**Background**

We rent full-size humanoid robots to university labs and software teams. The units are shoved, dropped and handled by people who have never used one. They come back for repair every few weeks. We want a robot of our own, published as open source, so that a customer's workshop or any general one nearby can make a replacement part. We plan 100 robots a year.

**Goals**

- It stands about 1.4 m tall, and walks, turns and squats on flat floors.
- Each hand, five-fingered, lifts 5 kg with the forearm level, then carries it close to the body.
- It sees what is in front of it, hears, speaks and shows its state. The customer's software runs on board.
- It runs for 4 hours of mixed lab use on one charge. One person exchanges the battery within five minutes, using hand tools.
- It weighs no more than 36 kg with battery and hands, since two people lift it into its case.

**Constraints**

- The supply is a 48 V battery, to suit our chargers.
- With its arms hanging it is at most 600 mm wide, for doors and transport cases.
- It can hang from an overhead hoist while new software is tried.
- It works indoors, in dry rooms.
- A person behind the robot can reach an emergency stop. The stop removes drive power even if one switching element has failed, and leaves the computer running. As ISO 13850 asks, releasing it must not restart anything.
- Users will twist the limbs with the power off, and the robot will collapse and fall backward. Neither may tear a lead or crush the battery.

**Design reasoning**

**What the joints must hold**

1. **Loads.** My mass estimate comes to 40.5 kg, over the target, so I size for that plus 10 kg of load: 50.5 x 9.81 = 495 N.
   - Elbow, forearm level: 5 kg x 9.81 x 0.316 m = 15.5 Nm, and about 19 Nm with the forearm and hand.
   - Shoulder, arm straight out: 5 x 9.81 x 0.596 = 29 Nm, plus about 10 Nm for the arm.
   - Knee, on one leg, 200 mm ahead of the line of weight: 495 x 0.2 = 99 Nm.
   - Hip roll, on one leg: about 24 kg of trunk and arms at 127 mm and 8 kg of free leg at 254 mm give 50 Nm.

2. **Twenty axes.** Each leg has hip pitch, hip roll, thigh yaw, knee and ankle pitch. Each arm has shoulder pitch, shoulder roll, arm yaw, elbow and wrist roll. Waist and neck are rigid. An ankle roll axis would keep the sole flat when the leg leans sideways, but it would put two more drives low in the legs.

**Drives that survive a fall**

3. **One low-ratio planetary stage.** A 100:1 strain-wave gear would multiply the same rotor's inertia by (100/9)² = 123 compared with 9:1, and a fall would load its teeth far more. A motor without gears needs about nine times the rotor volume. What the planetary teeth take in a fall still has to be worked out. I use outrunner motors with the gear stage nested in the stator. In the small wrist drive it lies in front.

| Size | Joints | Count | Ratio | Rated / peak |
|---|---|---|---|---|
| A | hip pitch, knee | 4 | 9 | 40 / 120 Nm |
| B | shoulder pitch and roll, hip roll, thigh yaw | 8 | 9 | 20 / 60 Nm |
| C | arm yaw, elbow, ankle | 6 | 10 | 6 / 21 Nm |
| D | wrist | 2 | 10 | 5 / 14 Nm |

   In size A the motor gives 120 / 9 / 0.95 = 14 Nm at peak. That is 60 kPa over an air gap of 96 mm diameter and 16 mm length.

4. **Bearings.** A crossed roller bearing carries each output. Shoulder roll, hip roll, elbow and knee are forked, with a 6804 ball bearing opposite the drive. The thigh's yaw seam has no second bearing. A design moment of 134 Nm, above the knee's peak, loads its 40 x 65 x 10 bearing with 2 x 134 / 0.0525 = 5.1 kN, against a static rating of 10.6 kN.

**Keeping the shoulders inside 600 mm**

5. **The roll drive lies inside the arm.** The pitch drive sits in the torso and turns a yoke. The roll drive sits between the yoke's cheeks, in the top of the upper arm. The robot is then 2 x (197 + 56) = 506 mm wide. An arm hung outboard of the roll drive would add its own 88 mm on each side and reach 682 mm. The hips repeat the scheme, with two size A drives back to back in a pelvis 112 mm wide.

**Limbs that carry their drives**

6. **Milled half shells.** Each limb section is two aluminium 6061-T6 shells that are screwed together and carry the drives, with hollow dowels round tie screws. Nylon shells of the same size would be about 40 times less stiff. Castings would need tooling that a customer's workshop does not have. Walls go down to 2 mm, and 4 mm where a drive's front is screwed on.

7. **Shared pieces.** Both thighs use the same upper shells. Torso sides, shoulder wings and bumpers serve left and right, turned half round.

**An ankle driven from the calf**

8. **Crank and link.** A size C drive on the ankle axis has a radius of 39.5 mm, but the foot's top is only 29 mm below that axis. I put the drive in the calf. A 32 mm crank, a link and an equal heel lug form a parallelogram. At 72° toes up the lever shrinks to 23.1 mm, so the link carries 21 / 0.0231 = 910 N. Its eyes have 36 mm² of section: 25 MPa.

9. **Flat-footed walking.** 21 Nm moves the centre of pressure 21 / 397 = 53 mm from the ankle, or 42 mm with the load. The toes are 126 mm ahead, so the robot cannot push off them. That keeps the lower leg light, but rated torque holds only 6 / 397 = 15 mm, so whether the robot can walk for long and take a shove has to be worked out.

**Leads that must not be wound up**

10. **Loops beside the drives.** The sun gear of size A has a pitch diameter of 7.2 mm, too small to pass a lead. Power and CAN run from drive to drive beside the drives and cross the joints in loops or coils. Most of the way lies inside the shells; the hips' loops lie behind the pelvis, under a guard. Beyond it they cross about 45 mm to the hip cheeks in the open. A cover there has to be worked out, as the leg swings back through that space.

11. **Hard stops.** Shoulder pitch, arm yaw, thigh yaw and wrist stop 3° past their range. The shoulder's rear stop is 35° past, so that a dropping arm spends its swing first. The thigh's 6 mm pin at 50 mm radius takes 60 / 0.05 = 1,200 N, or 42 MPa in shear.

**Power, stopping and falling**

12. **Battery.** 39 cells give 48 V and 12 Ah, or 576 Wh. The pack slides in from behind on skids, and its lid is the lower back of the torso. The handle's posts stand over the torso's side frames, which take a backward fall through two bumpers behind the shoulders.

13. **Emergency stop.** The button on the back has two contacts, each holding one of two contactors in series. The coils need a fresh enable from the controller, so releasing the button starts nothing. The computer's 5 V supply branches off ahead of them.

14. **Energy from a collapse.** At most 280 J returns to the rail. Above 57.6 V a chopper feeds a 1.2 ohm resistor: 48 A, 2.8 kW.

15. **Head and hands.** The head holds a display, computer, microphone, speaker and two wide-angle cameras. Its chin slopes so that they look about 6° down with the trunk upright. The hands are bought complete.

**Making 100 a year without tooling**

- Limbs, yokes, torso frame and feet: milled 6061-T6. Most pocket corners in the limb shells have radii of 5.5 mm, or 7.5 mm in deep pockets, for stiff cutters.
- Drive housings and covers: turned and milled 6061-T6. Flanges, hubs and stator carriers: 7075-T6.
- Axles and ankle pins: turned stainless steel 303.
- Head, battery case and lid, covers, bumpers, CAN carrier: PA12 printed from powder.
- Belly panel and board tray: laser-cut 5052-H32; the tray is also bent.
- Soles: cut from rubber sheet.
- Bought: motors, gear sets, bearings, driver boards, cells, hands, computer.

**Assembly and service**

1. Build each drive from its output backward.
2. Screw the hip drives into the pelvis halves, join these and add the torso floor.
3. Build each flank from wing, shoulder drive and torso side; fit both, then the boards and the top.
4. Build the legs, then the arms, from the trunk outward.
5. Fit head, crossbars, panels and bumpers, then the battery. The bumpers share the back panel's four screws.

Drives have plugs, so one comes out without cutting wires. Caps at elbow and knee prise off to reach the output screws.

**Check against the brief**

- Height: met, 1,393 mm with straight legs against about 1.4 m.
- Width: met, 506 mm against 600 mm.
- Mass: **missed**, 40.5 kg estimated, 12.5% over. The milled shells are the cause. The larger drives' bought parts add 0.36 kg at each elbow and 0.29 kg at each hip, together 1.3 kg. Shells and yokes must therefore lose 40.5 - 36 + 1.3 = 5.8 kg, and more for larger housings; with walls already down to 2 mm, whether that much can come off has to be worked out.
- 5 kg in each hand: **missed**. Holding the load takes 19 of the elbow's 21 Nm at peak, which leaves only 2 Nm to raise it. The rating is 6 Nm, so the load is carried on a hanging arm. The elbow needs a size B drive, 60 Nm at peak, in larger shells that have to be worked out. The bought hand's grip is to be tested, and so is walking with the load: with an upright trunk hip roll needs 62 Nm against 60, so the trunk must lean over the standing foot.
- Walking, turning, squatting: steady walking is **missed**, as hip roll would overheat; the rest is to be tested. On one leg with an upright trunk the weight lies 50 / 397 = 126 mm inside the foot's middle and the sole ends at 40 mm, so a gait that leans or steps in time has to be worked out. Standing with knees bent 45° and both loads asks 29 Nm of each knee, under its rating. Hip roll takes 50 Nm for about half of each stride, which heats it like a steady 50 x √0.5 = 35 Nm. Its rating is 20 Nm, so it needs size A, rated 40 Nm, and a larger thigh top and yoke, which have to be worked out. That drive's radius is 7 mm greater and moves the roll axis out to 134 mm, which makes it 35 x 134 / 127 = 37 Nm, so its temperature on a long walk has to be tested. Both loads bring it to 62 x 134 / 127 x √0.5 = 46 Nm, so even with size A the robot has to lean when it carries them.
- Seeing, hearing, speaking, showing its state, on-board software: equipment fitted; to be tested.
- Four hours: to be tested. The pack allows 144 W on average.
- Battery exchange: to be tested. It takes four M3 screws and one plug.
- 48 V: met at nominal voltage. Thirteen cells in series charge to 54.6 V, so the chargers must end there and suit the 5 A GX16 socket; the buyer has yet to say whether they do.
- Hoist: to be tested. Two M8 eye bolts carry 397 / 2 = 199 N each at rest, but the head overhangs both, so the slings need a spreader bar wider than the head. It pulls the eyes outward, across their rings as drawn, so these must be turned a quarter. Where they stand they would then cut about 7 mm into the neck, so a place further out has to be worked out.
- Dry rooms: met. Gaps between links are open, so it must stay indoors.
- Emergency stop: to be tested on every robot, each contact alone and then the release. The circuit provides for both.
- Twisting: **missed** at hip pitch. Hip pitch has no stop of its own and ends where the thigh meets the trunk, so a leg that is spread wide can be turned past its range and strain its lead. Hip pitch needs a stop 3° past its range at both ends. Pelvis and yoke are only 1 mm apart, so it must be a pin in a groove like the thigh's, for which the yoke's pockets and tie screws have to make room. The pelvis wall is only 4 mm thick there, with the drive behind it, so what holds the pin has to be worked out too. The other joints' stops and leads are to be tested.
- Collapse and backward fall: to be tested. The head's supply lead reaches about 96 mm behind the shoulder axis, the stop button 95 mm and the battery's handle 92 mm, so without bumpers the lead and the button would meet the floor too. Two bumpers on the side frames stand out to 110 mm. A floor that touches them and the pelvis guard, at 83 mm, passes the handle at 96 mm, 4 mm clear of it; how much of that the nylon bumpers and guard give away on impact has to be worked out. The bumpers stand 144 mm apart, so a hand reaches the button between them.
- Replacement parts: not shown yet. The milled, turned and cut pieces need no dedicated moulds or dies, but a general workshop has to try the 2 mm walls and M7 bearing seats. Nylon pieces need a powder printer and the two circuit boards an electronics shop, and layouts that must be drawn before we publish; motors, gear sets and hands are bought.
- 100 a year: open until the milling hours per robot are worked out.

Other weak spots: there are no brakes, so the robot sinks when power is cut. To slow this, the driver boards short the motor phases when the rail drops, and a capacitor on each board keeps them shorted for 10 s without it. How fast the robot then goes down, and whether 10 s are enough, has to be tested on the hoist before the design is released. Apart from peaks of a second, a leg is held to 15 A, about 720 W, and one knee at rated torque and full speed delivers 700 W, before losses. The thigh meets the trunk at 112° forward unless it is spread, so the controller must limit hip pitch and roll together.

**Open points, not yet in the model that follows**

- Its release waits for the hip stops, the cover over the hips' leads, the turned hoist eyes and larger drives.
- It also waits for the lighter shells, since two people lift the robot.

design.py (build123d, millimetres) builds the pieces and their assembly, and ends with product, the parts list, where each made piece names the folder of its shop programs. Its other words: bodies: what moves as one, the first standing still; joins: how the copies of a body hold; joints: a tree, each at 0 in the pose drawn; loops: pins that close a linkage; couples: gears, screws, belts and cables; cables: drawn only; order: each copy with the way it comes from, and how far; show: about six seconds of the product at work; yearly: how many are made in a year; spec: the ratings, loads, sizes and flows of such a product; drives: what moves each axis; tools: tool points with their payload; balances: it walks, flies, swims or balances. Part 1 of 5:

FILE: design.py
"""A 1.4 m humanoid with 20 planetary joint drives, milled aluminium limbs and a display head.

Every link is drawn for the left side, upright, about its own joint: x outward, y backward, z up.
"""
import cmath
import math
from collections import defaultdict, namedtuple
from functools import cache

from build123d import *


LEFT, RIGHT = 1, -1
SIDES = {LEFT: "Left", RIGHT: "Right"}

# ---------------------------------------------------------------- skeleton
ANKLE_HEIGHT = 50
SHIN = 298                  # knee to ankle
THIGH_LOWER = 207           # yaw seam to knee
KNEE_BACK = 20              # the knee lies behind the thigh's axis
UPPER = 143                 # roll axis to yaw seam, in thigh and arm
HIP_X, HIP_DROP = 127, 30   # hip roll axis: from the middle, and under the pitch axis
TRUNK = 412                 # hip pitch axis to shoulder axis
SHOULDER_X = 197
ARM_OUT = 12                # the arm's axis lies outside its roll axis
ARM_LOWER = 137             # yaw seam to elbow
ELBOW_FRONT = 20
FOREARM, WRIST_BACK = 200, 3
LEAN = 3.5                  # the trunk leans forward

# Angles from upright: forward, outward, toes or thumb outward, bent and toes up count positive.
POSE = {LEFT: {"shoulder pitch": -9.5, "shoulder roll": 10, "arm yaw": 1, "elbow": 92, "wrist": 10,
               "hip pitch": 25, "hip roll": 0, "thigh yaw": 0, "knee": 45},
        RIGHT: {"shoulder pitch": 1.5, "shoulder roll": 3, "arm yaw": 0, "elbow": 80, "wrist": -80,
                "hip pitch": 27, "hip roll": 0, "thigh yaw": 0}}
# Each range is the controller's limit for that joint alone. The thigh meets the trunk at 112 forward unless it is spread by 30, and hip roll past 110 wants the arm raised.
RANGE = {"shoulder pitch": (-80, 180), "shoulder roll": (-20, 95), "arm yaw": (-95, 95), "elbow": (0, 142), "wrist": (-100, 100),
         "hip pitch": (-60, 127), "hip roll": (-12, 130), "thigh yaw": (-90, 90), "knee": (0, 155), "ankle": (-13, 72)}
# The joints that twist have hard stops so far past their range, which keep their leads from being wound up when the power is off.
# The shoulder's rear stop lies further out, where an arm that drops from overhead has spent its swing
OVERRUN, BACK_SWING = 3, 35
STOPS = {joint: (RANGE[joint][0] - (BACK_SWING if joint == "shoulder pitch" else OVERRUN), RANGE[joint][1] + OVERRUN) for joint in ("shoulder pitch", "arm yaw", "thigh yaw", "wrist")}

# ---------------------------------------------------------------- screws, pins and fits
CLEAR = {2.5: 2.9, 3: 3.4, 4: 4.5, 5: 5.5, 6: 6.6}
PRINTED_CLEAR = 3.8         # for M3 screws that lie far apart in two printed pieces
COUNTERBORE = {3: 6.5, 4: 8, 5: 9.5}
CAP_HEAD = {2.5: 4.5, 3: 5.5, 4: 7, 5: 8.5}
HEX_KEY = {2.5: 2, 3: 2.5, 4: 3, 5: 4, 6: 5}
SINK = 2.24                 # countersunk head, ISO 10642, in thread diameters
DOWEL, DOWEL_LENGTH, DOWEL_PROUD = 3, 8, 3
PRESS, SLIP, BOND = 0.02, 0.03, 0.06     # on the diameter
HOLLOW_DOWEL, DOWEL_SEAT = 6, 3.6        # round the tie screws, and 2 wider: length, and depth of the seat on each side of the seam
HARD_DOWEL = (4, 10)                     # hardened, where it carries a joint's torque
# Shoulder and wrist stop with a finger on the output against a lug: the lug's bore, diameter and height, and the finger's width
Stop = namedtuple("Stop", "joint bore d height finger")
SHOULDER_STOP, WRIST_STOP = Stop("shoulder pitch", 72, 88, 5, 12), Stop("wrist", 38.6, 44, 3.5, 8)
# The yaw joints stop with a hardened pin in the upper link, which runs in a groove of the lower
STOP_PIN, STOP_BOSS, STOP_INSET = (6, 14), 13, 6      # the pin stands so far inside the link's half width
STOP_GROOVE, STOP_PLAY = (6.5, 3), 0.3                # width and depth, and the room under the pin
JOURNAL_FIT, SEAT_FIT = 0.006, 0.01      # bearings: tight on the shaft (k5) and in the seat (M7)
SEAT_SLIP = 0.02                         # the rotor's bearings are pressed on their shafts only, and slide into their seats with retaining compound
PILOT_PLAY, PILOT_DEPTH = 0.1, 1
LEAD_IN = 0.5
BEARINGS = {"683": (3, 7, 3), "684": (4, 9, 4), "688": (8, 16, 5), "6800": (10, 19, 5), "6804": (20, 32, 7)}
# Each limb section is two half shells that the mill can hollow, with a seam and counterbored tie screws
WALL = 2
FINE_CORNER, SMALL_CORNER, CORNER, DEEP_CORNER = 1.6, 3.2, 5.5, 7.5      # inside corners of milled pockets

# ---------------------------------------------------------------- joint drives, inside sizes
# z = 0 is the mounting face and the output points to +z. Teeth are (sun, planet, ring); sun and ring together divide by the three planets.
# A stator is (bore, diameter, stack, end turns). With 5% lost in the gears, peak torque asks about 60 kPa in the air gap and rated torque 20;
# size C, whose teeth are short and hold less copper, works at 41 and 12. gear: the ring gear's diameter.
# ears: (circle, screw, width) of the stator carrier's. phases: the three-pole socket on the stator's lead.
# Size B's roller bearing (static rating 10.6 kN) alone carries the leg's bending across the thigh's yaw seam: 5.1 kN at 134 N m.
Drive = namedtuple("Drive", "name body rim length cover bore circle screw nose wall roller gear out_circle out_screw "
                            "teeth module face stator ears rotor_bearing sun_bearing socket phases rated peak rpm")
Phases = namedtuple("Phases", "name width thick length pin pitch amps")
LARGE_SOCKET, SMALL_SOCKET = Phases("Large phase socket", 16, 5.2, 14, 3.5, 5.4, 60), Phases("Small phase socket", 11, 3.8, 10, 2, 3.3, 30)
DRIVE_A = Drive("A", 120, 120, 50, 10, 104, 112, 4, 76, 5, (50, 66, 8), 66, 36, 5, (12, 42, 96), 0.6, 14, (70, 96, 16, 2.5), (85, 4, 8), "6800", "684", 32, LARGE_SOCKET, 40, 120, 167)
DRIVE_B = Drive("B", 94, 106, 50, 10, 90, 98, 4, 71, 5, (40, 65, 10), 56, 30, 4, (12, 42, 96), 0.5, 11, (60, 82, 11, 2.5), (80, 4, 8), "6800", "684", 32, LARGE_SOCKET, 20, 60, 180)
DRIVE_C = Drive("C", 79, 79, 40, 8, 67, 73, 3, 51, 5.5, (32, 44, 6), 44, 24, 4, (12, 48, 108), 0.35, 8, (47, 60, 9.5, 2), (58.5, 3, 7), "688", "683", 32, SMALL_SOCKET, 6, 21, 310)
DRIVE_D = Drive("D", 57, 57, 45, 8, 45, 51, 3, 44, 9, (30, 41, 5), 41, 22, 3, (12, 48, 108), 0.3, 7, (20, 38, 11, 1.5), (48.5, 2.5, 5), "688", "683", 15, SMALL_SOCKET, 5, 14, 315)
DRIVES = (DRIVE_A, DRIVE_B, DRIVE_C, DRIVE_D)
NOSE, OUTPUT, LIP = 4, 6, 1.5            # heights over the mounting face
SHOULDER_STEP = 4                        # a shoulder is so much wider than the bearing ring's seat
MOUNT_WALL = 4                           # of the link that a drive is screwed to
TAPPED = 12
SEAT_PLAY, SEAT_HEIGHT = 0.6, 8          # the recess round a drive that stands across a half shell
RIM_ANGLES = [22.5 + 45 * k for k in range(8)]
COVER_ANGLES, REAR_ANGLES, EAR_ANGLES = (112.5, -112.5), (67.5, 157.5, -157.5, -67.5), (45, 135, -135, -45)
OUT_ANGLES, DOWEL_ANGLES, POST_ANGLES, PLANET_ANGLES = range(30, 390, 60), (60, -60), (0, 120, 240), (60, 180, 300)
PLANET_PLAY, POST_SPIGOT = 0.3, 2
HEX_LEAD, HEX_PLAY = 0.7, 0.08           # chamfers by which the rotor's hub finds the sun's hexagon, and the room across its flats, which retaining compound fills
FLANGE_SHORT, NIP = 0.1, 0.03            # by these the screws clamp the roller bearing's inner and outer ring
SHIM = 0.3                               # behind that outer ring; chosen for each drive, in steps of 0.02, so that the measured stack has the nip
KEY_D, KEY_HEIGHT = 6.4, 1.2             # four round keys on the ring gear
EAR_SCREW_SEAT = {3: 2, 4: 2.4}          # depth of the counterbores in the mounting face
WINDING_GAP, INSULATOR = 1.5, 0.25       # air between end turns and ears; size D has a washer of aramid paper there
SOCKET_GAP = 0.2                         # the phase socket stands back from the housing's bore
COVER_SPIGOT, COVER_FLOOR, COVER_RECESS = 1.5, 1.5, (18, 1)      # the recess in the back of sizes A and C centres the bearing plate
BOARD, BOARD_CORNER = 1.6, 3
BRIDGE, THERMAL_PAD, PAD_SQUEEZE = (11, 17, 1.2), 1, 0.2      # the room of a driver's six transistors, and the pad that cools them
PLUG_LENGTH = 14
ENCODER_MAGNET, ENCODER_TEETH, ENCODER_MODULE, ENCODER_SPIGOT = (6, 2.5), (18, 20), 0.6, (9, 1)
STUB, STUB_RECESS, STUB_FLOAT, STUB_SCREW = 23, 0.8, 0.5, 5      # stub axle: its foot, and the play of the bearing along it, each way
CABLE_BUSH, CABLE_SLOT = 16, (7, 9)      # a hole, and the width and run of a slot, that pass an XT30 (2+2) plug

# ---------------------------------------------------------------- roll joints, upper arm and thigh
DRUM_R, DRUM_HALF = 56, 35
CHEEK = DRUM_HALF + 1                    # inner face of the yokes' cheeks
ROLL_FACE = MOUNT_WALL - DRUM_HALF
SCOOP_R, SCOOP_STEP = 57, 2.5
YAW_FACE, YAW_GAP = -128, 1
YAW_BOSS = UPPER + YAW_FACE - OUTPUT     # the yaw output lies so far above the seam
CABLE_WAY, CABLE_NOTCH = (27, 39), 5     # radii of the cable's slot in the drum, and its notch above the yaw wall
# Octagons: half width, half of the side flat, half of the front flat, half depth.
ARM_SECTION, ARM_TOP_SECTION = (44, 26, 22, 48), (44, 37.5, 31, 48)
THIGH_SECTION = (56, 37.5, 32, 58)
Upper = namedtuple("Upper", "joint section top axis drive scoop_top scoop_lines steps way ties tie_seat")      # steps: depths of the pockets
UPPER_ARM = Upper("arm yaw", ARM_SECTION, ARM_TOP_SECTION, ARM_OUT, DRIVE_C, 68, (286, 358), (24.5, 31, 34, 38, 42, 46), (80, 205), ((49, -58), (-25, -68)), 25)
UPPER_THIGH = Upper("thigh yaw", THIGH_SECTION, THIGH_SECTION, 0, DRIVE_B, 80, (262, 278), (31, 36, 41, 46, 52.5, 56), (8, 172), ((49, -52), (-49, -52)), 25)

# ---------------------------------------------------------------- yokes
YOKE_CLEAR = DRUM_R + 2
SHOULDER_CHEEK_R, SHOULDER_HALF, SHOULDER_BEVEL = 47, 55, 14
SHOULDER_SEAM, SHOULDER_FACE = 132, 114  # end of the wing, and the pitch drive's face, from the middle
SHOULDER_BASE_HALF = 53
SHOULDER_TIES = ((-57.5, 35), (-57.5, -35))
HIP_CHEEK_R, HIP_HALF, HIP_BEVEL, HIP_BASE_R, HIP_RIM = 46, 48, 9, 59, 6
HIP_RAMP = 30                            # the cheek's flat ends so far from the roll axis
PELVIS_HALF = 56
HIP_TIES = ((-63.5, 2), (-63.5, 58))
SHOULDER_TIE, HIP_TIE = 4, 5             # threads of the screws that hold the rear cheeks
SHOULDER_STEPS, HIP_STEPS = (42, 46, 49.5, 53), (41.5, 46)      # floors of the pockets in the cheeks
HIP_CABLE = (-31, 11)
# Pockets in the faces toward the trunk: y, z and depth at the shoulder; at the hip their depths, their wall and the angle of the rib between them
SHOULDER_POCKETS = ((-52, -39, 2, 36, 17), (-52, -39, -36, -2, 17), (-13, 17, 36, 49, 15), (-13, 17, 29, 49, 10), (-34, 17, -46, -29, 8))
HIP_POCKETS, HIP_WALL, HIP_RIB = (0, 10, 15, 20, 23, 27, 32), 3, 135

# ---------------------------------------------------------------- elbow and knee links
# profile: the side view (y, z); chin: fills the corner between shell and drive; web: joins the ring to both, with a blend of that radius;
# ear: ties the halves and the bearing plate, round a hollow dowel; pin: the dowel that takes the plate's shear; root: stays solid behind the web; mouth: the opening to the plugs and the yaw screws.
Lower = namedtuple("Lower", "section yaw drive axis face top taper profile chin web blend ear pin root ties steps mouth slot")
ELBOW = Lower(ARM_SECTION, DRIVE_C, DRIVE_C, (-ELBOW_FRONT, -ARM_LOWER), -20, 5, ((44, -72), (30, -93)),
              ((-48, 0), (48, 0), (48, -72), (28, -93), (-14, -93), (-48, -49)), ((15.5, -85), (26.5, -85), (26.5, -118, 5.4), (15.5, -118, 5.4)),
              ((-10, -85), (26.5, -85), (26.5, -113), (17, -137), (-20, -137)), CORNER, (21, -103), (21, -112.5), ((-50, -90), (50, -90), (50, -100), (-50, -100)),
              ((-35, -30), (35, -30)), (20, 22.5, 25, 27, 29, 31, 33, 35, 37.5, 40, 42), (-15, 14, -110, -75), (24, 35))
KNEE = Lower(THIGH_SECTION, DRIVE_B, DRIVE_A, (KNEE_BACK, -THIGH_LOWER), -26, 6, ((56, -82), (35, -157)),
             ((-58, 0), (58, 0), (58, -48), (6, -146), (-58, -157)), ((-58, -157), (-20, -177), (6, -146)),
             ((-46, -160), (0, -140), (20, -207), (-40, -212)), 16, (-35, -163), (-24, -158.5), ((-70, -142), (2, -136), (22, -108), (40, -108), (40, -170), (-70, -170)),
             ((-47, -30), (47, -30)), (24, 27, 30, 32.5, 35, 37.5, 40, 42.5, 45, 47, 49.5, 52, 54), (-17, 27, -175, -117), (31, 45))
LOWER_TIE_SEAT, HUB_GRIP = 15, 7
ELBOW_FACET = ((44, -26, -53), (44, 26, -78), (28, 0, -93))
PLATE, PLATE_SPIGOT = 4, 0.9             # bearing plate behind the elbow and knee drives

# ---------------------------------------------------------------- forearm, wrist and hand
FORE_HALF, FORE_INSIDE, FORE_BEVEL = 41, 27, 7
FORE_FRONT, FORE_REAR, FORE_CHEEK_R = -30, 46, 40
# Sections: z, width, front, rear, corner radius.
FORE_ROWS = ((45, 100, -46, 49, 10), (-20, 86, -44, 48, 14), (-75, 79, -35, 45.5, 19), (-150, 71, -32, 41, 24), (-196, 67, -31, 37, 26), (-200, 62, -28.5, 34.5, 26))
FORE_BULGE, FORE_FACET = (2.5, 5), ((FORE_HALF, -45), (33.5, -196))      # the outer side is fuller and rounder by so much, and cut flat along this line (x, z)
WRIST_FACE = -182
FORE_STEPS = (9, 13, 17, 20, 22.5, 24.5, 27, 28.5, 30, 31.5, 33, 34.5, 36, 37.5, 39)      # depths of the pockets
FORE_TIES = ((38, -56), (-23, -70), (36, -118))
ADAPTER_D, ADAPTER_LENGTH, ADAPTER_NECK, ADAPTER_BORE, HAND_SCREW_Z = 56, 28, 36, 40, -17
WRIST_WAY = (24.8, 20, 27.8, -191, -172)      # the pocket by which the hand's lead passes the wrist drive, 5.4 wide at the least: depth from the seam, y and z
# The lead coils in a groove of the adapter, one turn above the other. It is wound 575 to 775 degrees, so it needs 245 tight on the core, and the room holds 280
COIL_CORE, COIL_GROOVE, COIL_LENGTH, COIL_WRAP = 30, (-1, 10), 262, 675
PALM_ROWS = ((-30, 34, 60, 14), (-34, 37, 71, 13), (-42, 38, 77, 12), (-75, 36, 83, 12), (-114, 27, 86, 9))   # z, thickness, width, corner radius
KNUCKLE, FINGER_PITCH, FINGER_WIDTH, FINGER_R = (3, -116), 21.5, 19, 8
FINGER_LENGTHS, FINGER_BENDS, FINGER_STAGGER = (35, 22, 16), (58, 84, 55), 3
FINGER_LEVER, FINGER_OPENS = 5.5, 58     # the coupling link's lever
THUMB_ROOT, THUMB_LENGTHS, THUMB_ANGLES = (-27, -41, -58), (54, 34), (256, 275)
HAND_SEAM, COVER_EDGE, FINGER_SEAM, THUMB_SEAM = (1.5, 1), (-2, -39), 11, 32      # width and depth; x and z of the back cover's edge; from the first joint
DIMPLE, SPOT_FACE = (7, 1.6), (14, 1.2)   # between the knuckles: the ball's radius, and depth; round the hand's screws: diameter, and where its chamfer starts

# ---------------------------------------------------------------- shin, ankle and foot
SHIN_HALF, SHIN_INSIDE = 46, 33
# Sections: z, front, half of the front flat, half width, front of the side flat.
SHIN_ROWS = ((62, -80, 33, 46, -62), (-60, -77, 32, 46, -58), (-115, -68, 29, 44, -48), (-285, -15, 12, 26, -8), (-314, -11, 12, 24, -5))
SHIN_TOP = ((-90, 45), (-12, 58), (20, 57), (35, 43))
SHIN_REAR = ((35, -114, 15), (20, -172, 60), (21, -256, 6), (13, -272, 8))
SHIN_BEVEL, SHIN_TIP_R, SHIN_TIP = 11, 13, (17.2, 23)
ANKLE_DRIVE, ANKLE_SEAT = (-6, -108), 36
SHIN_TIES = ((-68, -66), (-16, -256), (-2, -256))
SHIN_STEPS = (11, 14, 17, 20.5, 23.5, 26, 28.5, 31, SHIN_INSIDE, ANKLE_SEAT, 38, 40, 42, 44)      # depths of the pockets
CRANK, CRANK_ANGLE, CRANK_THICK = 32, 30, 6    # crank and heel lug are alike: length, and angle over the sole, which centres their swing and keeps the link off the shin
LINK_WIDTH, LINK_EYE, LINK_THICK, LINK_PIN = 8, 8, 6, 8
BRACKET_HALF, BRACKET_R = 16, 14
ANKLE_PIN, ANKLE_BUSH = 10, (14, 16, 12, 22, 1)      # bush: bore, diameter, length, and diameter and thickness of its flange
FOOT_LENGTH, FOOT_WIDTH, FOOT_HEEL, FOOT_CORNER = 210, 80, 84, 32
FOOT_TOP, FOOT_EDGE, SOLE = -29, 8, 8
FOOT_SCREWS = [(x, y) for x in (-9, 9) for y in (-9, 31)]

# ---------------------------------------------------------------- torso, about the shoulder axis
TORSO_BOTTOM, TORSO_TOP, FLOOR = -345, 74, 10
PANEL_HALF, LEDGE, WING_ROOT, TORSO_HALF = 72, 62, 100, 108
# Half of the side view (y, z) at the panels' edge and at the shoulder seam.
TORSO_PROFILE = ((52, 74), (75, 56), (75, -55), (72, -74), (59, -345))
WING_PROFILE = ((43, 55), (56, 42), (56, -42), (53, -61), (40, -345))
WING_BOTTOM, WAIST_BEVEL, WAIST_BLEND = -108, -313, 40
CHEST_PANEL, SHEET = 4.5, 1.5
PANEL_SCREW_X, CHEST_SCREWS_Z, BELLY_SCREW_Z, BELLY_SCREW_X = 67, (48, -51), -85, 35
BAR, BAR_Z = (14, 5), (-68, -314)        # crossbars: height and thickness; their levels
DRIVE_ROOM = (101, 20)                   # rounded square round the shoulder pitch drive
WING_SEAT = WING_ROOT - 3                # under the heads of the wing's screws
SIDE_STEPS = (73, 77, 81, 85, 89, 93, WING_SEAT, 100, 102, 104, 106)      # floors of the pockets in the torso's sides
WING_STEPS, WEDGE_STEPS = (103.5, 107, 110.5), (117, 120, 122, 124)      # and in the wings: round the drive, and under it
SIDE_WINDOW, SIDE_VAULT = (-48, 48, -102, -59), 40      # behind the wing: a window under the drive, and the half width of the pocket over it
WING_SCREWS = [(y, z) for y in (-56, 56) for z in (-30, 28)]
TRAY_Y, TRAY_SCREWS = -22, ((-54, -116), (-54, -200))
CARRIER_Y, CARRIER_SCREWS = -38, ((-52, -24), (52, -24))
TOP_SCREWS = [(x, y) for x in (-PANEL_SCREW_X, PANEL_SCREW_X) for y in (-43, 43)]
FLOOR_SCREWS = [(x, y) for x in (-66.5, 66.5) for y in (-38, 38)]
PELVIS_SCREWS = [(x, y) for x in (30, 47) for y in (-49, 49)]
PELVIS_R, PELVIS_TOP, PELVIS_TIES, PELVIS_LUG = 63, TRUNK + TORSO_BOTTOM, ((67, -16), (60, -34)), 16
PELVIS_WALLS, PELVIS_BOSS = (3.5, 3), (6, 19)      # wall and roof; a boss's half width and depth
GUARD_HALF, GUARD_REAR, GUARD_BOTTOM, GUARD_SCREW, GUARD_GRIP = 50, 83, -48, (38.5, 57), 4
EYES, NECK_SCREWS = ((61, 8), (-61, 8)), [(x, y) for x in (-38, 38) for y in (-8, 16)]
NECK_SLOT = (50, 62)                     # width and floor of the channel under the neck
POWER_BOARD, POWER_HOLES, POWER_Z = (96, 160), [(x, y) for x in (-43, 43) for y in (-75, -20, 75)], -194
CAN_BOARD, CAN_HOLES, CAN_Z = (96, 64), [(x, y) for x in (-44, 44) for y in (-28, 28)], -4
# Sockets, from the middle of each board: right arm, right leg, left leg and left arm, and the others.
LIMB_POWER, LIMB_BUS = [(x, -80) for x in (-27, -9, 9, 27)], [(x, -32) for x in (-27, -9, 9, 27)]
BATTERY_SOCKET, HEAD_SOCKET, XT60_POLE = (-24, 80), (28, 80), 3.6
THERMAL_SOCKET, STOP_SOCKET, CONTROL_SOCKET, BRAKE_SOCKET = (-33, -9), (-31, -17.5), (-31, -26), (-33, -40)
USB_SOCKET, IMU_SOCKET, ENABLE_SOCKET = (28, 24), (-28, 24), (-36, 15)
STANDOFF, STANDOFF_D = 8, 4.2
BATTERY, BATTERY_Z = (120, 88, 216), -218      # case: width, depth, height
CELL, CELL_GRID = (21, 70), (5, 8)             # 13S3P of 21700 cells
STOP_BUTTON = (-30, 0)                         # on the back
# The brake resistor lies on a land inside the back panel, well above the cells: place, length, width and height, and the spacing of its standard holes
BRAKE_AT, BRAKE, BRAKE_HOLES = (28, -2), (65.5, 47.5, 26), (37, 35)
BRAKE_OHMS, BRAKE_FLANGE, BRAKE_TERMINAL, BRAKE_SWITCH = 1.2, 3.7, 44, (16, 5)
PANEL_HOLE, PANEL_DEPTH = 16.2, 18             # for 16 mm buttons and sockets
POWER_BUTTON, CHARGE_SOCKET = (28, -127), (-28, -127)       # in the battery's lid
# The bumpers behind the shoulders meet the floor before the head's lead, the stop button and the handle: outer side, rear and half height; thickness of posts, beam and feet
BUMPER, BUMPER_WALLS = (90, 110, 55.5), (16, 12, 5)
HANDLE, HANDLE_Z = (20, 26, 8), TRAY_SCREWS[1][1]           # height, reach and thickness; its posts stand on the ribs of the torso's sides, which take a backward fall

# ---------------------------------------------------------------- head
HEAD, HEAD_CORNER, HEAD_TILT, HEAD_TOP = (174, 150), 12, 8, (-66, 253)
BEZEL, HEAD_BAND, CHIN = 24, 10, (115, 9)      # chin: where it starts, and how far it falls back
WINDOW, WINDOW_DROP, WINDOW_BEVEL, BEZEL_EDGE = (147, 84), 57, 1.5, 2
DISPLAY = (156, 96, 5)
CAMERA_X, CAMERA_DROP, LENS = 56, 131, 15
HEAD_REAR = (62, 94, 128, 234)                 # rear wall: y, width, bottom, top
NECK = (110, 93, -66, 52)                      # width in front and behind, front, rear
THROAT, COLLAR_CORNER = 26, 12                 # throat: depth of the hollow under the chin
HEAD_SCREWS_DROP = (16, 122)
COMPUTER, COMPUTER_HOLES, COMPUTER_Z = (56, 85), (49, 58), 192     # single-board computer's standard holes; its sockets face down the neck
SPEAKER_AT, SPEAKER_D = (1, 203), 28


# ================================================================ drawing helpers
BELOW = (Align.CENTER, Align.CENTER, Align.MAX)
ABOVE = (Align.CENTER, Align.CENTER, Align.MIN)
CUT, KEEP = Mode.SUBTRACT, Mode.INTERSECT
VIEWS = {"x": (Plane.YZ, (1, 0, 0)), "y": (Plane.XZ, (0, 1, 0)), "z": (Plane.XY, (0, 0, 1))}


def polar(r, angle, centre=(0, 0)):
    return centre[0] + r * math.cos(math.radians(angle)), centre[1] + r * math.sin(math.radians(angle))


def circle_of(d, angles):
    return [polar(d / 2, a) for a in angles]


def corners_of(size):
    return [(u * size[0] / 2, v * size[1] / 2) for u in (-1, 1) for v in (-1, 1)]


def between(rows, at):
    """The row that lies at `at` on the straight lines through rows, by their first column."""
    rows = sorted(rows)
    a, b = next(((a, b) for a, b in zip(rows, rows[1:]) if at <= b[0]), rows[-2:])
    return [u + (v - u) * (at - a[0]) / (b[0] - a[0]) for u, v in zip(a, b)]


def outline(*corners):
    """A polygon; a third number rounds that corner."""
    area = sum(a[0] * b[1] - b[0] * a[1] for a, b in zip(corners, corners[1:] + corners[:1]))
    with BuildSketch() as sketch:
        Polygon(*[c[:2] for c in (corners if area > 0 else corners[::-1])], align=None)
        for u, v, *radius in corners:
            if radius:
                fillet(sketch.vertices().sort_by_distance((u, v, 0))[0], radius[0])
    return sketch.sketch


def disc(d, at=(0, 0)):
    with BuildSketch() as sketch, Locations(at):
        Circle(d / 2)
    return sketch.sketch


def pad(u0, u1, v0, v1, radius=0):
    return outline(*[(u, v, radius) if radius else (u, v) for u, v in ((u0, v0), (u1, v0), (u1, v1), (u0, v1))])


def bar(a, b, width):
    with BuildSketch() as sketch:
        SlotArc(Edge.make_line(a, b), width)
    return sketch.sketch


def arc_slot(radii, start, end):
    middle = sum(radii) / 2
    with BuildSketch() as sketch:
        SlotArc(Edge.make_three_point_arc(*[polar(middle, a) for a in (start, (start + end) / 2, end)]), radii[1] - radii[0])
    return sketch.sketch


def tangent_angle(r, point, way):
    """Where the line from a point touches a circle about the origin."""
    return math.degrees(math.atan2(point[1], point[0]) + way * math.acos(r / math.hypot(*point))) % 360


def hairpin(r, start, end, reach=300):
    """An arc counter-clockwise from start to end, closed by its two tangents."""
    a, b = polar(r, start), polar(r, end)
    far_a, far_b = polar(reach, start - 90, a), polar(reach, end + 90, b)
    with BuildSketch() as sketch:
        with BuildLine():
            ThreePointArc(a, polar(r, (start + end) / 2), b)
            Polyline(b, far_b, polar(2 * reach, (start + end) / 2 + 180), far_a, a)
        make_face()
    return sketch.sketch


def track(a, m, b):
    """The line or arc through three points (complex numbers), as t -> (point, normal to its left), and q -> distance."""
    sweep = 2 * cmath.phase((b - m) / (m - a))
    if abs(sweep) < 2e-3:
        return lambda t: (a + (b - a) * t, 1j * (b - a) / abs(b - a)), lambda q: abs(a + (b - a) * min(max(((q - a) / (b - a)).real, 0), 1) - q)
    centre = (a * cmath.exp(1j * sweep) - b) / (cmath.exp(1j * sweep) - 1)
    spoke = a - centre
    return (lambda t: (centre + spoke * cmath.exp(1j * sweep * t), -math.copysign(1, sweep) * spoke / abs(spoke) * cmath.exp(1j * sweep * t)),
            lambda q: abs(abs(q - centre) - abs(spoke)) if 0 <= cmath.phase((q - centre) / spoke) / sweep <= 1 else min(abs(q - a), abs(q - b)))


def tracks(wire, counter_clockwise):
    """A closed wire as lines and arcs in running order, with a fan of normals at each corner that turns right."""
    loose = []
    for edge in wire.edges():
        count = 1 if edge.geom_type == GeomType.LINE else math.ceil(edge.length / (2 * edge.radius if edge.geom_type == GeomType.CIRCLE else 30))
        points = [complex(p.X, p.Y) for p in edge.positions([k / (2 * count) for k in range(2 * count + 1)])]
        loose += [points[k:k + 3] for k in range(0, 2 * count, 2) if edge.length > 1e-3]
    chain = [loose.pop()]
    while loose:
        k, way = min(((k, way) for k in range(len(loose)) for way in (1, -1)), key=lambda kw: abs(loose[kw[0]][::kw[1]][0] - chain[-1][2]))
        chain.append(loose.pop(k)[::way])
    if (sum((a.conjugate() * m + m.conjugate() * b).imag for a, m, b in chain) > 0) != counter_clockwise:
        chain = [three[::-1] for three in chain[::-1]]
    chain, out = [track(*three) for three in chain], []
    for (spot, gap), (following, _) in zip(chain, chain[1:] + chain[:1]):
        (corner, normal), turn = spot(1), cmath.phase(following(0)[1] / spot(1)[1])
        out.append((spot, gap))
        if turn < -1e-4:
            out.append((lambda t, p=corner, n=normal, a=turn: (p, n * cmath.exp(1j * a * t)), None))
    return out


def eased(shape, radius, pocket=True, wall=0):
    """What a cutter of that radius clears of a pocket, leaving a wall; or what it leaves of an outline."""
    edges = [t for face in shape.faces() for k, wire in enumerate([face.outer_wire(), *face.inner_wires()]) for t in tracks(wire, pocket == (k == 0))]
    reach, runs = radius + wall, []

    def at(spot, t, off):
        point, normal = spot(t)
        return point + normal * off

    def free(spot, t):
        centre = at(spot, t, reach)
        return all(gap(centre) > reach - 1e-10 for _, gap in edges if gap)

    for spot, _ in edges:       # the stretches that the cutter can touch
        count = 4 + int(abs(at(spot, 0, reach) - at(spot, 1, reach)))
        marks, was = [], False
        for k in range(count + 1):
            if free(spot, k / count) != was:
                lo, hi = max(k - 1, 0) / count, k / count
                for _ in range(40 * bool(k)):
                    lo, hi = ((lo + hi) / 2, hi) if free(spot, (lo + hi) / 2) == was else (lo, (lo + hi) / 2)
                marks, was = marks + [hi], not was
        marks += [1] * was
        runs += [(spot, t0, t1) for t0, t1 in zip(marks[::2], marks[1::2]) if abs(at(spot, t0, reach) - at(spot, t1, reach)) > 0.05]
    loops = []
    while runs:                 # joined by arcs of the cutter's own radius
        loop = [runs.pop()]
        while (near := min(runs + loop[:1], key=lambda run: abs(at(run[0], run[1], reach) - at(loop[-1][0], loop[-1][2], reach)))) is not loop[0]:
            loop.append(runs.pop(runs.index(near)))
        bows = []
        for (spot, t0, t1), (following, u0, _) in zip(loop, loop[1:] + loop[:1]):
            end, centre = at(spot, t1, wall), at(spot, t1, reach)
            turn = cmath.phase(following(u0)[1] / spot(t1)[1])
            bows += [(at(spot, (t0 + t1) / 2, wall), end), (centre + (end - centre) * cmath.exp(0.5j * (turn + 2 * math.pi * (turn < -1))), at(following, u0, wall))]
        bows = [bow for bow, before in zip(bows, bows[-1:] + bows) if abs(bow[1] - before[1]) > 0.03]
        threes = [(before[1], *bow) for bow, before in zip(bows, bows[-1:] + bows)]
        wire = Wire([Edge.make_three_point_arc(*[(p.real, p.imag) for p in (a, m, b)]) if abs(((m - a) / (b - a)).imag * abs(b - a)) > 1e-4 else
                     Edge.make_line((a.real, a.imag), (b.real, b.imag)) for a, m, b in threes])
        loops.append(((sum((a.conjugate() * m + m.conjugate() * b).imag for a, m, b in threes) > 0) == pocket, wire))
    islands = [wire for outer, wire in loops if not outer]
    faces = [Face(wire, [w for w in islands if Face(wire).is_inside(w.position_at(0))]) for outer, wire in loops if outer]
    return Sketch([face if face.normal_at().Z > 0 else -face for face in faces])


def cut_at(body, axis, at):
    """A body's section, as a sketch in that view."""
    plane, way = VIEWS[axis]
    faces = body.intersect(laid(axis, pad(-500, 500, -500, 500), at))
    faces = [plane.to_local_coords(Pos(Vector(way) * -at) * face) for face in (faces.faces() if faces else [])]
    return Sketch([face if face.normal_at().Z > 0 else -face for face in faces])


def terraces(body, axis, depths, within, keep=(), corner=CORNER, mouth=None, wall=WALL):
    """A stepped pocket that follows the body's outside at the wall's thickness. within and keep bound it, and it stays the wall's thickness off them as well."""
    way = math.copysign(1, depths[-1] - depths[0])
    for start, end in zip(depths, depths[1:]):
        room = cut_at(body, axis, end + way * (wall - 0.5)) & within
        for island in keep:
            room -= island
        room = eased(room, DEEP_CORNER if abs(end - (depths[0] if mouth is None else mouth)) > 47 else corner, wall=wall)
        if room.faces():
            slab(axis, room, start, end, CUT)


def octagon(section, centre=0, inset=0, radius=0):
    side, flat, front, depth = section
    slant = inset * math.tan(math.pi / 8)
    quarter = [(side - inset, flat - slant), (front - slant, depth - inset)]
    half = quarter + [(-x, y) for x, y in quarter[::-1]]
    return outline(*[(centre + x, y, *([radius] if radius else [])) for x, y in half + [(-x, -y) for x, y in half]])


def laid(axis, shape, at):
    """A sketch in the side (x), front (y) or top (z) view, moved along that axis."""
    plane, way = VIEWS[axis]
    return Pos(Vector(way) * at) * (plane * shape)


def slab(axis, shape, start, end, mode=Mode.ADD):
    extrude(laid(axis, shape, start), amount=abs(end - start), dir=Vector(VIEWS[axis][1]) * math.copysign(1, end - start), mode=mode)


def ruled(axis, sections, mode=Mode.ADD):
    loft([laid(axis, shape, at) for at, shape in sections], ruled=True, mode=mode)


def turned(profile, mode=Mode.ADD):
    revolve(Plane.XZ * outline(*profile), Axis.Z, mode=mode)


def ring(bore, d, z0, z1, mode=Mode.ADD):
    turned([(bore / 2, z0), (d / 2, z0), (d / 2, z1), (bore / 2, z1)], mode)


def seat(axis, at, spot=(0, 0), out=1, across=None):
    """A frame on a face that looks along +axis or -axis."""
    plane, way = VIEWS[axis]
    return Plane(plane.from_local_coords(spot) + Vector(way) * at, across or plane.x_dir, Vector(way) * out)


def seats(axis, at, spots, out=1):
    return [seat(axis, at, spot, out) for spot in spots]


def round_seats(plane, d, angles, lift=0):
    return [plane.offset(lift).shift_origin(plane.from_local_coords((*spot, lift))) for spot in circle_of(d, angles)]


def flipped(plane, lift=0):
    return Plane(plane.origin + plane.z_dir * lift, plane.x_dir, -plane.z_dir)


def holes(planes, d, depth):
    with Locations(*planes):
        Cylinder(d / 2, depth, align=BELOW, mode=CUT)


def bosses(planes, d, depth):
    with Locations(*planes):
        Cylinder(d / 2, depth, align=BELOW)


def screw_holes(planes, m, depth, head_room=0):
    """Clearance holes under the planes, counterbored above them."""
    holes(planes, CLEAR[m], depth)
    if head_room:
        holes([flipped(p) for p in planes], COUNTERBORE[m], head_room)


def sunk_holes(planes, m, depth):
    holes(planes, CLEAR[m], depth)
    with Locations(*planes):
        Cone(CLEAR[m] / 2, SINK * m / 2, (SINK * m - CLEAR[m]) / 2, align=BELOW, mode=CUT)


def socket(plane, d, depth):
    """A bore with a lead-in."""
    holes([plane], d, depth)
    with Locations(plane):
        Cone(d / 2, d / 2 + 0.3, 0.3, align=BELOW, mode=CUT)


def dowel_seats(planes, m, tight):
    """Reamed counterbores for the hollow dowels across a seam: tight in the tapped half."""
    holes(planes, m + 2 + (-PRESS if tight else SLIP), DOWEL_SEAT)


def drive_mount(plane, drive, sunk=True, angles=RIM_ANGLES):
    """The pilot bore and screw holes in the wall that lies on a drive's mounting face."""
    holes([flipped(plane)], drive.nose + PILOT_PLAY, MOUNT_WALL)
    (sunk_holes if sunk else screw_holes)(round_seats(plane, drive.circle, angles, MOUNT_WALL), drive.screw, MOUNT_WALL)


def output_mount(plane, drive, grip, head_room=0):
    """The pilot recess, dowel holes and screw holes in a piece that lies on a drive's output."""
    face = plane.offset(OUTPUT)
    holes([face], flange_d(drive) + PILOT_PLAY, PILOT_DEPTH)
    holes([flipped(p) for p in round_seats(face, drive.out_circle, DOWEL_ANGLES)], DOWEL + SLIP, DOWEL_PROUD + 0.6)
    screw_holes(round_seats(face, drive.out_circle, OUT_ANGLES, grip), drive.out_screw, grip, head_room)


def stop_finger(stop, hub, angle, corner):
    """A hub with the finger that meets a stop's lug."""
    return eased(disc(hub) + (bar((0, 0), polar(stop.d, angle), stop.finger) & disc(stop.d)), corner, pocket=False)


def stop_lug(stop, angle, grow=0):
    """What the finger's swing leaves of a ring, about that angle."""
    low, high = STOPS[stop.joint]
    first, middle, last = (polar(stop.d, angle + k * (360 - high + low) / 2) for k in (-1, 0, 1))
    return ((disc(stop.d + grow) - disc(stop.bore)) & outline((0, 0), first, middle, last)) - bar((0, 0), first, stop.finger) - bar((0, 0), last, stop.finger)


def handed(piece, side):
    if side == LEFT:
        return piece
    with BuildPart() as other:
        add(mirror(piece, Plane.YZ, mode=Mode.PRIVATE))
    return other.part


# ================================================================ standard parts
def hexagon(flats):
    with BuildSketch() as sketch:
        RegularPolygon(flats / 2, 6, major_radius=False)
    return sketch.sketch


def key_socket(m, top, depth):
    slab("z", hexagon(HEX_KEY[m]), top, top - depth, CUT)


def make_screw(kind, m, length):
    """Cap (ISO 4762), countersunk (ISO 10642) or button (ISO 7380) screw."""
    head = {"Cap": [(m / 2, 0), (CAP_HEAD[m] / 2, 0), (CAP_HEAD[m] / 2, m), (0, m)],
            "Countersunk": [(m / 2, -(SINK - 1) * m / 2), (SINK * m / 2, 0), (0, 0)],
            "Button": [(m / 2, 0), (0.95 * m, 0), (0.9 * m, 0.2 * m), (0.5 * m, 0.55 * m), (0, 0.55 * m)]}[kind]
    with BuildPart() as screw:
        turned([(0, -length), (m / 2, -length), *head])
        key_socket(m if kind == "Cap" else max(m - 1, 2.5), head[-1][1], 0.45 * m)
    return screw.part


def make_sleeve(bore, d, length):
    with BuildPart() as sleeve:
        ring(bore, d, 0, length)
    return sleeve.part


def make_dowel(d=DOWEL, length=DOWEL_LENGTH):
    with BuildPart() as dowel:
        Cylinder(d / 2, length, align=ABOVE)
        chamfer(dowel.edges().filter_by(GeomType.CIRCLE), 0.3)
    return dowel.part


def make_hollow_dowel(m):
    with BuildPart() as dowel:
        ring(m + 0.3, m + 2, -HOLLOW_DOWEL / 2, HOLLOW_DOWEL / 2)
        chamfer(dowel.edges().filter_by(GeomType.CIRCLE).group_by(SortBy.RADIUS)[-1], 0.3)
    return dowel.part


def make_bearing_ring(size, outer):
    bore, d, width = size
    race = (bore + d) / 2 if d > 35 else bore + (d - bore) / 3
    with BuildPart() as bearing:
        ring(*((race + 0.1, d) if outer else (bore, race)), 0, width)
        chamfer([e for e in bearing.edges().filter_by(GeomType.CIRCLE) if abs(2 * e.radius - (d if outer else bore)) < 0.01], 0.3)
    return bearing.part


def make_cable_bush(length):
    r = CABLE_BUSH / 2
    with BuildPart() as bush:
        turned([(r - 1, -length), (r - 0.3, -length), (r + 0.03, 1 - length), (r + 0.03, 0), (r + 1, 0), (r + 1, 1), (r - 0.4, 1), (r - 1, 0.4)])
    return bush.part


def make_grommet_strip():
    """Lines the outer end of a cable's slot."""
    width = CABLE_SLOT[0]
    with BuildPart() as strip:
        slab("z", (bar((0, 0), (-12, 0), width - BOND) - bar((0, 0), (-12, 0), width - 1)) & pad(-6, width, -width, width), 0, -MOUNT_WALL)
    return strip.part


def make_insert(m):
    with BuildPart() as insert:
        ring(m, m + 1, -4, 0)
    return insert.part


# ================================================================ joint drives
Levels = namedtuple("Levels", "roller flange planets carrier ears keys back stack cup rotor hub encoder rear")


def levels(drive):
    """Rear faces of a drive's inner parts, from the output backward; stack is the front of the stator's iron."""
    (*_, length, turns), plate = drive.stator, drive.screw / 2
    roller, rear = LIP - drive.roller[2], drive.cover - drive.length
    planets = roller - plate - PLANET_PLAY - drive.face
    carrier = planets - PLANET_PLAY - plate - 0.5
    back, web = carrier - 1.9, carrier - 1.2 - BEARINGS[drive.rotor_bearing][2]
    if nested(drive):
        ears = min(-10.5, roller - 3.5)
        stack = ears - WINDING_GAP - turns
        keys, cup = stack + 1.5, min(web, stack - length - turns - 0.5)
    else:
        ears, stack = -drive.wall - 3, back - 0.5 - turns
        keys, cup = ears + 0.5, stack - length - turns
    return Levels(*[round(z, 2) for z in (roller, roller + FLANGE_SHORT, planets, carrier, ears, keys, back, stack, cup, cup - 0.8, cup - 1.3 - plate, rear + 3.2, rear)])


def nested(drive):
    """Whether the reducer lies in the stator's bore; in size D it lies in front of the stator."""
    return drive.stator[0] > drive.gear


def flange_d(drive):
    return drive.roller[0] + SHOULDER_STEP


def ratio(drive):
    return 1 + drive.teeth[2] / drive.teeth[0]


def pitch_d(drive):
    return [drive.module * n for n in drive.teeth]


def planet_circle(drive):
    return sum(pitch_d(drive)[:2])


def post_d(drive):
    return drive.screw + 2


def post_seats(drive, z, out=1):
    return seats("z", z, circle_of(drive.roller[0] - post_d(drive) - 3, POST_ANGLES), out)


def sleeve_d(drive):
    return drive.stator[0] + 3 if nested(drive) else drive.gear + 2.5


def collared(drive):
    """Whether the roller bearing is wider than the ring gear, so that the stator carrier has a collar round it."""
    return drive.roller[1] > drive.gear


def ear_spots(drive):
    return circle_of(drive.ears[0], OUT_ANGLES if drive.screw > 3 else EAR_ANGLES)


def dowel_spots(drive):
    """The hardened dowels that take the ring gear's torque into the housing, 75 MPa in shear in size A; size D's screws alone hold twice its peak."""
    return circle_of(drive.ears[0], POST_ANGLES if drive.screw > 3 else [0] * nested(drive))


def ear_screws(drive):
    """From the mounting face, away from the windings; in size D from behind, outside the stator."""
    return seats("z", -EAR_SCREW_SEAT[drive.ears[1]], ear_spots(drive)) if nested(drive) else seats("z", levels(drive).ears, ear_spots(drive), -1)


def keys(drive, play=0):
    return [disc(KEY_D - play, spot) for spot in circle_of(drive.gear + 2 * KEY_HEIGHT - KEY_D, EAR_ANGLES)]


def hub_d(drive):
    return drive.bore - 4


def sun_shank(drive):
    """Across the flats of the hexagon by which the rotor turns the sun."""
    return BEARINGS[drive.rotor_bearing][0] - 4


def phase_r(drive):
    """Where the phase lead and its socket lie outside the rotor, opposite the plugs."""
    return drive.bore / 2 + SOCKET_GAP + drive.phases.thick / 2


def phase_channel(drive):
    corner = CORNER if drive.screw > 3 else SMALL_CORNER
    return bar((0, 0), (corner - phase_r(drive) - 1.5, 0), 2 * corner)


def phase_bay(drive, grow=0):
    """The socket's outline, run on into the bore."""
    half, corner, outer = drive.phases.width / 2 + grow, SMALL_CORNER + grow, -phase_r(drive) - drive.phases.thick / 2 - grow
    return outline((0, -half), (0, half), (outer, half, corner), (outer, -half, corner))


def phase_pins(drive):
    return [(-phase_r(drive), k * drive.phases.pitch) for k in (-1, 0, 1)]


def lugs(drive):
    """The outline of housing and cover: size B has eight screw lugs round its rim, and a rib over the phase lead."""
    shape = disc(drive.body) + phase_bay(drive, 1.5)
    for spot in circle_of(drive.circle, RIM_ANGLES):
        shape += disc(drive.rim - drive.circle, spot)
    return eased(shape, CORNER, pocket=False)


def scallops(drive):
    """The bore's bays between the screws; the one that takes the phase socket stays solid."""
    room = disc(drive.body - drive.screw) - outline((0, 0), *circle_of(2 * drive.rim, RIM_ANGLES[3:5])) + disc(drive.bore - 1)
    for spot in circle_of(drive.circle, RIM_ANGLES):
        room -= disc(drive.circle - drive.bore + 1, spot)
    return eased(room, CORNER if drive.screw > 3 else SMALL_CORNER)

def housing_profile(drive):
    z, seat_r, c = levels(drive), (drive.roller[1] - SEAT_FIT) / 2, LEAD_IN
    lip, top = (drive.roller[1] - SHOULDER_STEP) / 2, NOSE + WRIST_STOP.height * (drive is DRIVE_D)
    return [(lip, top), (drive.nose / 2 - c, top), (drive.nose / 2, top - c), (drive.nose / 2, 0), (drive.rim / 2 - c, 0), (drive.rim / 2, -c),
            (drive.rim / 2, z.rear), (drive.bore / 2 + 0.3, z.rear), (drive.bore / 2, z.rear + 0.3), (drive.bore / 2, -drive.wall),
            (seat_r + 0.3, -drive.wall), (seat_r, 0.3 - drive.wall), (seat_r, LIP), (lip, LIP)]


def make_drive_housing(drive):
    z, m = levels(drive), drive.ears[1]
    with BuildPart() as housing:
        turned(housing_profile(drive))
        if drive.rim > drive.body:
            slab("z", disc(drive.rim + 4) - lugs(drive), z.rear, 0, CUT)
        else:
            slab("z", scallops(drive), z.rear, -drive.wall, CUT)
        if drive is DRIVE_D:        # the wrist's stop stands on the nose, on the side where the hand's lead passes
            slab("z", disc(drive.rim) - stop_lug(WRIST_STOP, 0, 2), NOSE, NOSE + WRIST_STOP.height, CUT)
        slab("z", phase_channel(drive), z.rear, -drive.wall, CUT)
        slab("z", phase_bay(drive, BOND), z.rear, z.rear + drive.phases.length, CUT)
        holes(round_seats(Plane.XY, drive.circle, RIM_ANGLES), drive.screw, TAPPED)
        holes(round_seats(flipped(Plane.XY, z.rear), drive.circle, COVER_ANGLES + REAR_ANGLES), drive.screw, TAPPED)
        if nested(drive):
            screw_holes(ear_screws(drive), m, drive.wall, EAR_SCREW_SEAT[m])
            holes(seats("z", 0, dowel_spots(drive)), HARD_DOWEL[0] - PRESS, drive.wall)
        else:
            holes(seats("z", 0, ear_spots(drive)), m, drive.wall)
    return housing.part


def stator_carrier_profile(drive):
    z, seat_r, gear_r, sleeve = levels(drive), (drive.roller[1] - SEAT_FIT) / 2, (drive.gear - SEAT_FIT) / 2, sleeve_d(drive) / 2
    bore, d, width = BEARINGS[drive.rotor_bearing]
    cup_r, spigot, ears = (d + SEAT_SLIP) / 2, (drive.stator[0] - BOND) / 2, (drive.ears[0] + drive.ears[2]) / 2
    shoulder, step = gear_r - SHOULDER_STEP / 2, drive.stator[0] / 2 + 1.5
    floor, ledge = z.planets - PLANET_PLAY + NIP * (not collared(drive)), z.roller - SHIM + NIP
    outside = ([(sleeve, z.stack), (spigot, z.stack), (spigot, z.back + 0.3), (spigot - 0.3, z.back), (d / 2 + 2, z.back), (d / 2 + 2, z.cup)] if nested(drive) else
               [(sleeve, z.back), (step, z.back), (step, z.stack), (spigot, z.stack), (spigot, z.cup + 0.3), (spigot - 0.3, z.cup)])
    collar = [(gear_r, ledge - 0.3), (gear_r + 0.3, ledge), (seat_r, ledge)] * collared(drive)
    return [(seat_r + 0.3, -drive.wall), (ears, -drive.wall), (ears, z.ears), (sleeve, z.ears), *outside,
            (d / 2 + 0.3, z.cup), (cup_r, z.cup + 0.3), (cup_r, z.cup + width), (d / 2 - 1, z.cup + width), (d / 2 - 1, z.carrier - 0.4),
            (shoulder, z.carrier - 0.4), (shoulder, floor), (gear_r, floor), *collar, (seat_r, -drive.wall - 0.3)]


def make_stator_carrier(drive):
    """Screwed and pinned to the front wall: it carries ring gear, stator and rotor, and presses the roller bearing's outer ring through the ring gear or by its collar."""
    z, (_, m, width) = levels(drive), drive.ears
    shape = disc(drive.roller[1] + SHOULDER_STEP if collared(drive) else sleeve_d(drive))
    for spot in ear_spots(drive) + dowel_spots(drive):
        shape += bar((0, 0), spot, width - 0.2)
    with BuildPart() as carrier:
        turned(stator_carrier_profile(drive))
        slab("z", disc(drive.rim) - eased(shape, SMALL_CORNER, pocket=False), z.ears, -drive.wall, CUT)
        for key in keys(drive):
            slab("z", key, z.keys, -drive.wall, CUT)
        holes(seats("z", -drive.wall, ear_spots(drive)), m if nested(drive) else CLEAR[m], -drive.wall - z.ears)
        for plane in seats("z", -drive.wall, dowel_spots(drive)):
            holes([plane], HARD_DOWEL[0] + SLIP, -drive.wall - z.ears)
    return carrier.part


def make_shim(drive):
    return make_sleeve(drive.roller[1] - SHOULDER_STEP, drive.roller[1] - 0.2, SHIM)


def make_insulator():
    bore, d, *_ = DRIVE_D.stator
    return make_sleeve(bore + 3.2, d, INSULATOR)


def make_phase_socket(drive):
    """Crimped on the stator's lead and bonded in the housing's wall; the driver board's pins enter it as the cover goes on."""
    size, r = drive.phases, phase_r(drive)
    with BuildPart() as body:
        slab("z", Pos(r, 0) * phase_bay(drive) & pad(-size.thick, size.thick / 2, -size.width, size.width), 0, size.length)
        for plane in seats("z", 0, [(x + r, y) for x, y in phase_pins(drive)], -1):
            socket(plane, size.pin + SLIP, size.length / 2 + 1)
    return body.part


def board_r(drive):
    return drive.bore / 2 - 2


def board_screws(drive):
    return circle_of(2 * board_r(drive) - 7, (90, -90))


def bridge_seat(drive):
    """The cover's land under the transistors."""
    return seat("z", levels(drive).rear - BOARD - BRIDGE[2] - THERMAL_PAD + PAD_SQUEEZE, (9.5 - board_r(drive), 0))


def plug_span(drive):
    outer = math.floor(math.sqrt(board_r(drive) ** 2 - (drive.socket / 2 - 1) ** 2))
    return outer - PLUG_LENGTH, outer


def plated(drive):
    """Whether drives of this size carry a bearing plate at the elbow or knee."""
    return drive in (ELBOW.drive, KNEE.drive)


def cover_profile(drive):
    z, rear, spigot, room = levels(drive), -drive.length, (drive.bore - PILOT_PLAY) / 2, board_r(drive) + 0.5
    top = z.rear + COVER_SPIGOT
    return [(0, rear), (drive.rim / 2 - LEAD_IN, rear), (drive.rim / 2, rear + LEAD_IN), (drive.rim / 2, z.rear), (spigot, z.rear), (spigot, top - 0.3), (spigot - 0.3, top),
            (room, top), (room, z.rear - BOARD), (0, z.rear - BOARD)]


def cover_room(drive):
    """Behind the board. In sizes A and C it runs out under the spigot, which stays standing at the screws."""
    room = disc(2 * board_r(drive) + 0.6)
    if plated(drive):
        for middle in (45, 135, -135, -45):
            room += outline((0, 0), *circle_of(2 * drive.rim, (middle - 22.5, middle + 22.5))) & disc(drive.body - drive.screw)
    for spot in circle_of(drive.circle, COVER_ANGLES + REAR_ANGLES) * plated(drive):
        room -= disc(SINK * drive.screw + 3, spot)
    for x, y in board_screws(drive):
        room -= bar((x, y), (x, 2 * y), 6)
    return room


def make_drive_cover(drive):
    z, rear, land, (recess, depth) = levels(drive), flipped(Plane.XY, -drive.length), bridge_seat(drive).origin, COVER_RECESS
    floor, room = COVER_FLOOR - drive.length, cover_room(drive)
    deep = room - pad(-drive.rim, land.X + BRIDGE[0] / 2, -BRIDGE[1] / 2, BRIDGE[1] / 2)
    with BuildPart() as cover:
        turned(cover_profile(drive))
        if drive.rim > drive.body:
            slab("z", disc(drive.rim + 4) - lugs(drive), -drive.length, 0, CUT)
        slab("z", eased(room, SMALL_CORNER), land.Z, 0, CUT)
        slab("z", eased(deep, SMALL_CORNER), floor + depth * plated(drive), land.Z, CUT)
        if plated(drive):
            slab("z", eased(deep - disc(recess + 4), SMALL_CORNER), floor, floor + depth, CUT)
            socket(rear, recess, depth)
        slab("z", phase_bay(drive, 0.2), land.Z, 0, CUT)       # bay for the board's tab
        slab("z", pad(plug_span(drive)[0] - 2, drive.rim, -drive.socket / 2, drive.socket / 2, 3.5), -drive.length, 0, CUT)    # window for the plugs
        holes(seats("z", z.rear - BOARD, board_screws(drive)), 2.5, 5)
        sunk_holes(round_seats(rear, drive.circle, COVER_ANGLES), drive.screw, drive.cover)
        screw_holes(round_seats(rear, drive.circle, REAR_ANGLES), drive.screw, drive.cover)
    return cover.part


def flange_profile(drive):
    z, r, head, c = levels(drive), (drive.roller[0] + JOURNAL_FIT) / 2, flange_d(drive) / 2, LEAD_IN
    bore, d, width = BEARINGS[drive.sun_bearing]
    seat_r = (d + SEAT_SLIP) / 2
    return [(0, OUTPUT), (head - c, OUTPUT), (head, OUTPUT - c), (head, LIP), (r, LIP), (r, z.flange + c), (r - c, z.flange),
            (d / 2 + 0.3, z.flange), (seat_r, z.flange + 0.3), (seat_r, z.flange + width), (d / 2 - 0.8, z.flange + width),
            (d / 2 - 0.8, z.flange + width + 1), (0, z.flange + width + 1)]


def make_output_flange(drive):
    z, face = levels(drive), Plane.XY.offset(OUTPUT)
    with BuildPart() as flange:
        turned(flange_profile(drive))
        holes(round_seats(face, drive.out_circle, OUT_ANGLES), drive.out_screw, OUTPUT - z.flange)
        holes(round_seats(face, drive.out_circle, DOWEL_ANGLES), DOWEL - PRESS, DOWEL_LENGTH - DOWEL_PROUD + 0.6)
        holes(post_seats(drive, z.flange, -1), drive.screw, OUTPUT - z.flange)
        holes(post_seats(drive, z.flange, -1), post_d(drive), POST_SPIGOT + 0.5)
    return flange.part


def hub_profile(drive):
    z, r, shank = levels(drive), hub_d(drive) / 2 - BOND / 2, sun_shank(drive) / 2 - 0.1
    bore, d, width = BEARINGS[drive.rotor_bearing]
    tight, recess, floor = (bore + JOURNAL_FIT) / 2, ENCODER_SPIGOT[0] / 2, z.encoder + ENCODER_SPIGOT[1]
    boss = [(recess + 2, z.hub), (recess + 2, z.encoder)] * (z.hub > z.encoder)
    return [(shank, z.cup + width - HEX_LEAD), (shank + HEX_LEAD, z.cup + width), (bore / 2 - 0.3, z.cup + width), (tight, z.cup + width - 0.3), (tight, z.cup), (bore / 2 + 1, z.cup),
            (bore / 2 + 1, z.rotor), (r - 0.3, z.rotor), (r, z.rotor - 0.3), (r, z.hub), *boss, (recess, z.encoder), (recess, floor), (shank, floor)]


def make_rotor_hub(drive, broached=True):
    z, r = levels(drive), hub_d(drive) / 2
    with BuildPart() as hub:
        turned(hub_profile(drive))
        for a in range(0, 360, 60):     # six windows leave the spokes
            window = [(*polar(k * r, a + turn), SMALL_CORNER) for k, turn in ((0.22, 0), (0.9, -25), (0.9, 25))]
            slab("z", outline(*window), z.hub, z.rotor, CUT)
        if broached:
            slab("z", hexagon(sun_shank(drive)), z.encoder, z.carrier, CUT)
    return hub.part


def make_stator(drive):
    # Teeth and coils are drawn as one, with the air between them as gaps
    z, (bore, d, length, turns) = levels(drive), drive.stator
    yoke, count = bore + round(d / 20), 18 if nested(drive) else 12
    with BuildPart() as stator:
        ring(yoke, d, z.stack - length, z.stack)
        ring(yoke + 2, d - 2, z.stack - length - turns, z.stack + turns)
        with Locations((0, 0, z.stack)), PolarLocations((yoke + d) / 4, count, 180 / count):
            Box((d - yoke) / 2 + 1, math.pi * (yoke + d) / 6 / count, 3 * length, mode=CUT)
        ring(bore, yoke, z.stack - length, z.stack)
    return stator.part


def make_magnet_ring(drive):
    z, (_, d, length, _) = levels(drive), drive.stator
    bore, seat_r, r = d / 2 + 0.5, hub_d(drive) / 2, drive.bore / 2 - 0.5
    with BuildPart() as magnets:
        turned([(bore, z.stack), (r, z.stack), (r, z.hub), (seat_r, z.hub), (seat_r, z.rotor), (seat_r - 0.4, z.rotor), (seat_r - 0.4, z.stack - length), (bore, z.stack - length)])
    return magnets.part


def make_ring_gear(drive):
    """Its ground rim only centres it: the keys take its torque."""
    # The teeth of the bought gear set are drawn as their pitch circles
    z, r, pitch = levels(drive), drive.gear / 2, pitch_d(drive)[2] / 2 + 0.1
    face, front, rear = z.roller - SHIM, z.planets + drive.face, z.planets - PLANET_PLAY
    with BuildPart() as gear:
        for key in keys(drive, SLIP):
            slab("z", key & disc(drive.rim) - disc(2 * r - 1), z.keys + 0.2, min(face, -drive.wall - 0.2))
        turned([(r - 2, face), (r, face), (r, rear), (pitch, rear), (pitch, front), (r - 2, front)])
    return gear.part


def make_planet_carrier(drive):
    """A closed cage. Its front plate clamps the roller bearing's inner ring, and the ends of its hollow posts, bedded in retaining compound, drive the output flange in shear."""
    z, (sun, planet, gear), pin = levels(drive), pitch_d(drive), drive.screw + 1
    front, inside, web = z.planets + drive.face, planet_circle(drive) - pin - 3, drive.face / 4
    planets = circle_of(planet_circle(drive), PLANET_ANGLES)
    with BuildPart() as carrier:
        bosses(seats("z", front, planets), planet - 0.2, drive.face)
        for spot in planets:        # the planets are dished on both sides
            for face, way in ((front, -1), (z.planets, 1)):
                slab("z", disc(planet - 8 * drive.module, spot) - disc(pin + 4, spot), face, face + way * (drive.face - web) / 2, CUT)
        ring(inside, flange_d(drive), front + PLANET_PLAY, z.roller)
        ring(inside, drive.roller[0] + 0.5, z.carrier, z.planets - PLANET_PLAY)
        bosses(seats("z", z.roller, planets), pin, z.roller - z.carrier)
        bosses(post_seats(drive, z.roller + POST_SPIGOT), post_d(drive) - BOND, z.roller + POST_SPIGOT - z.carrier)
        sunk_holes(post_seats(drive, z.carrier, -1), drive.screw, z.roller + POST_SPIGOT - z.carrier)
    return carrier.part
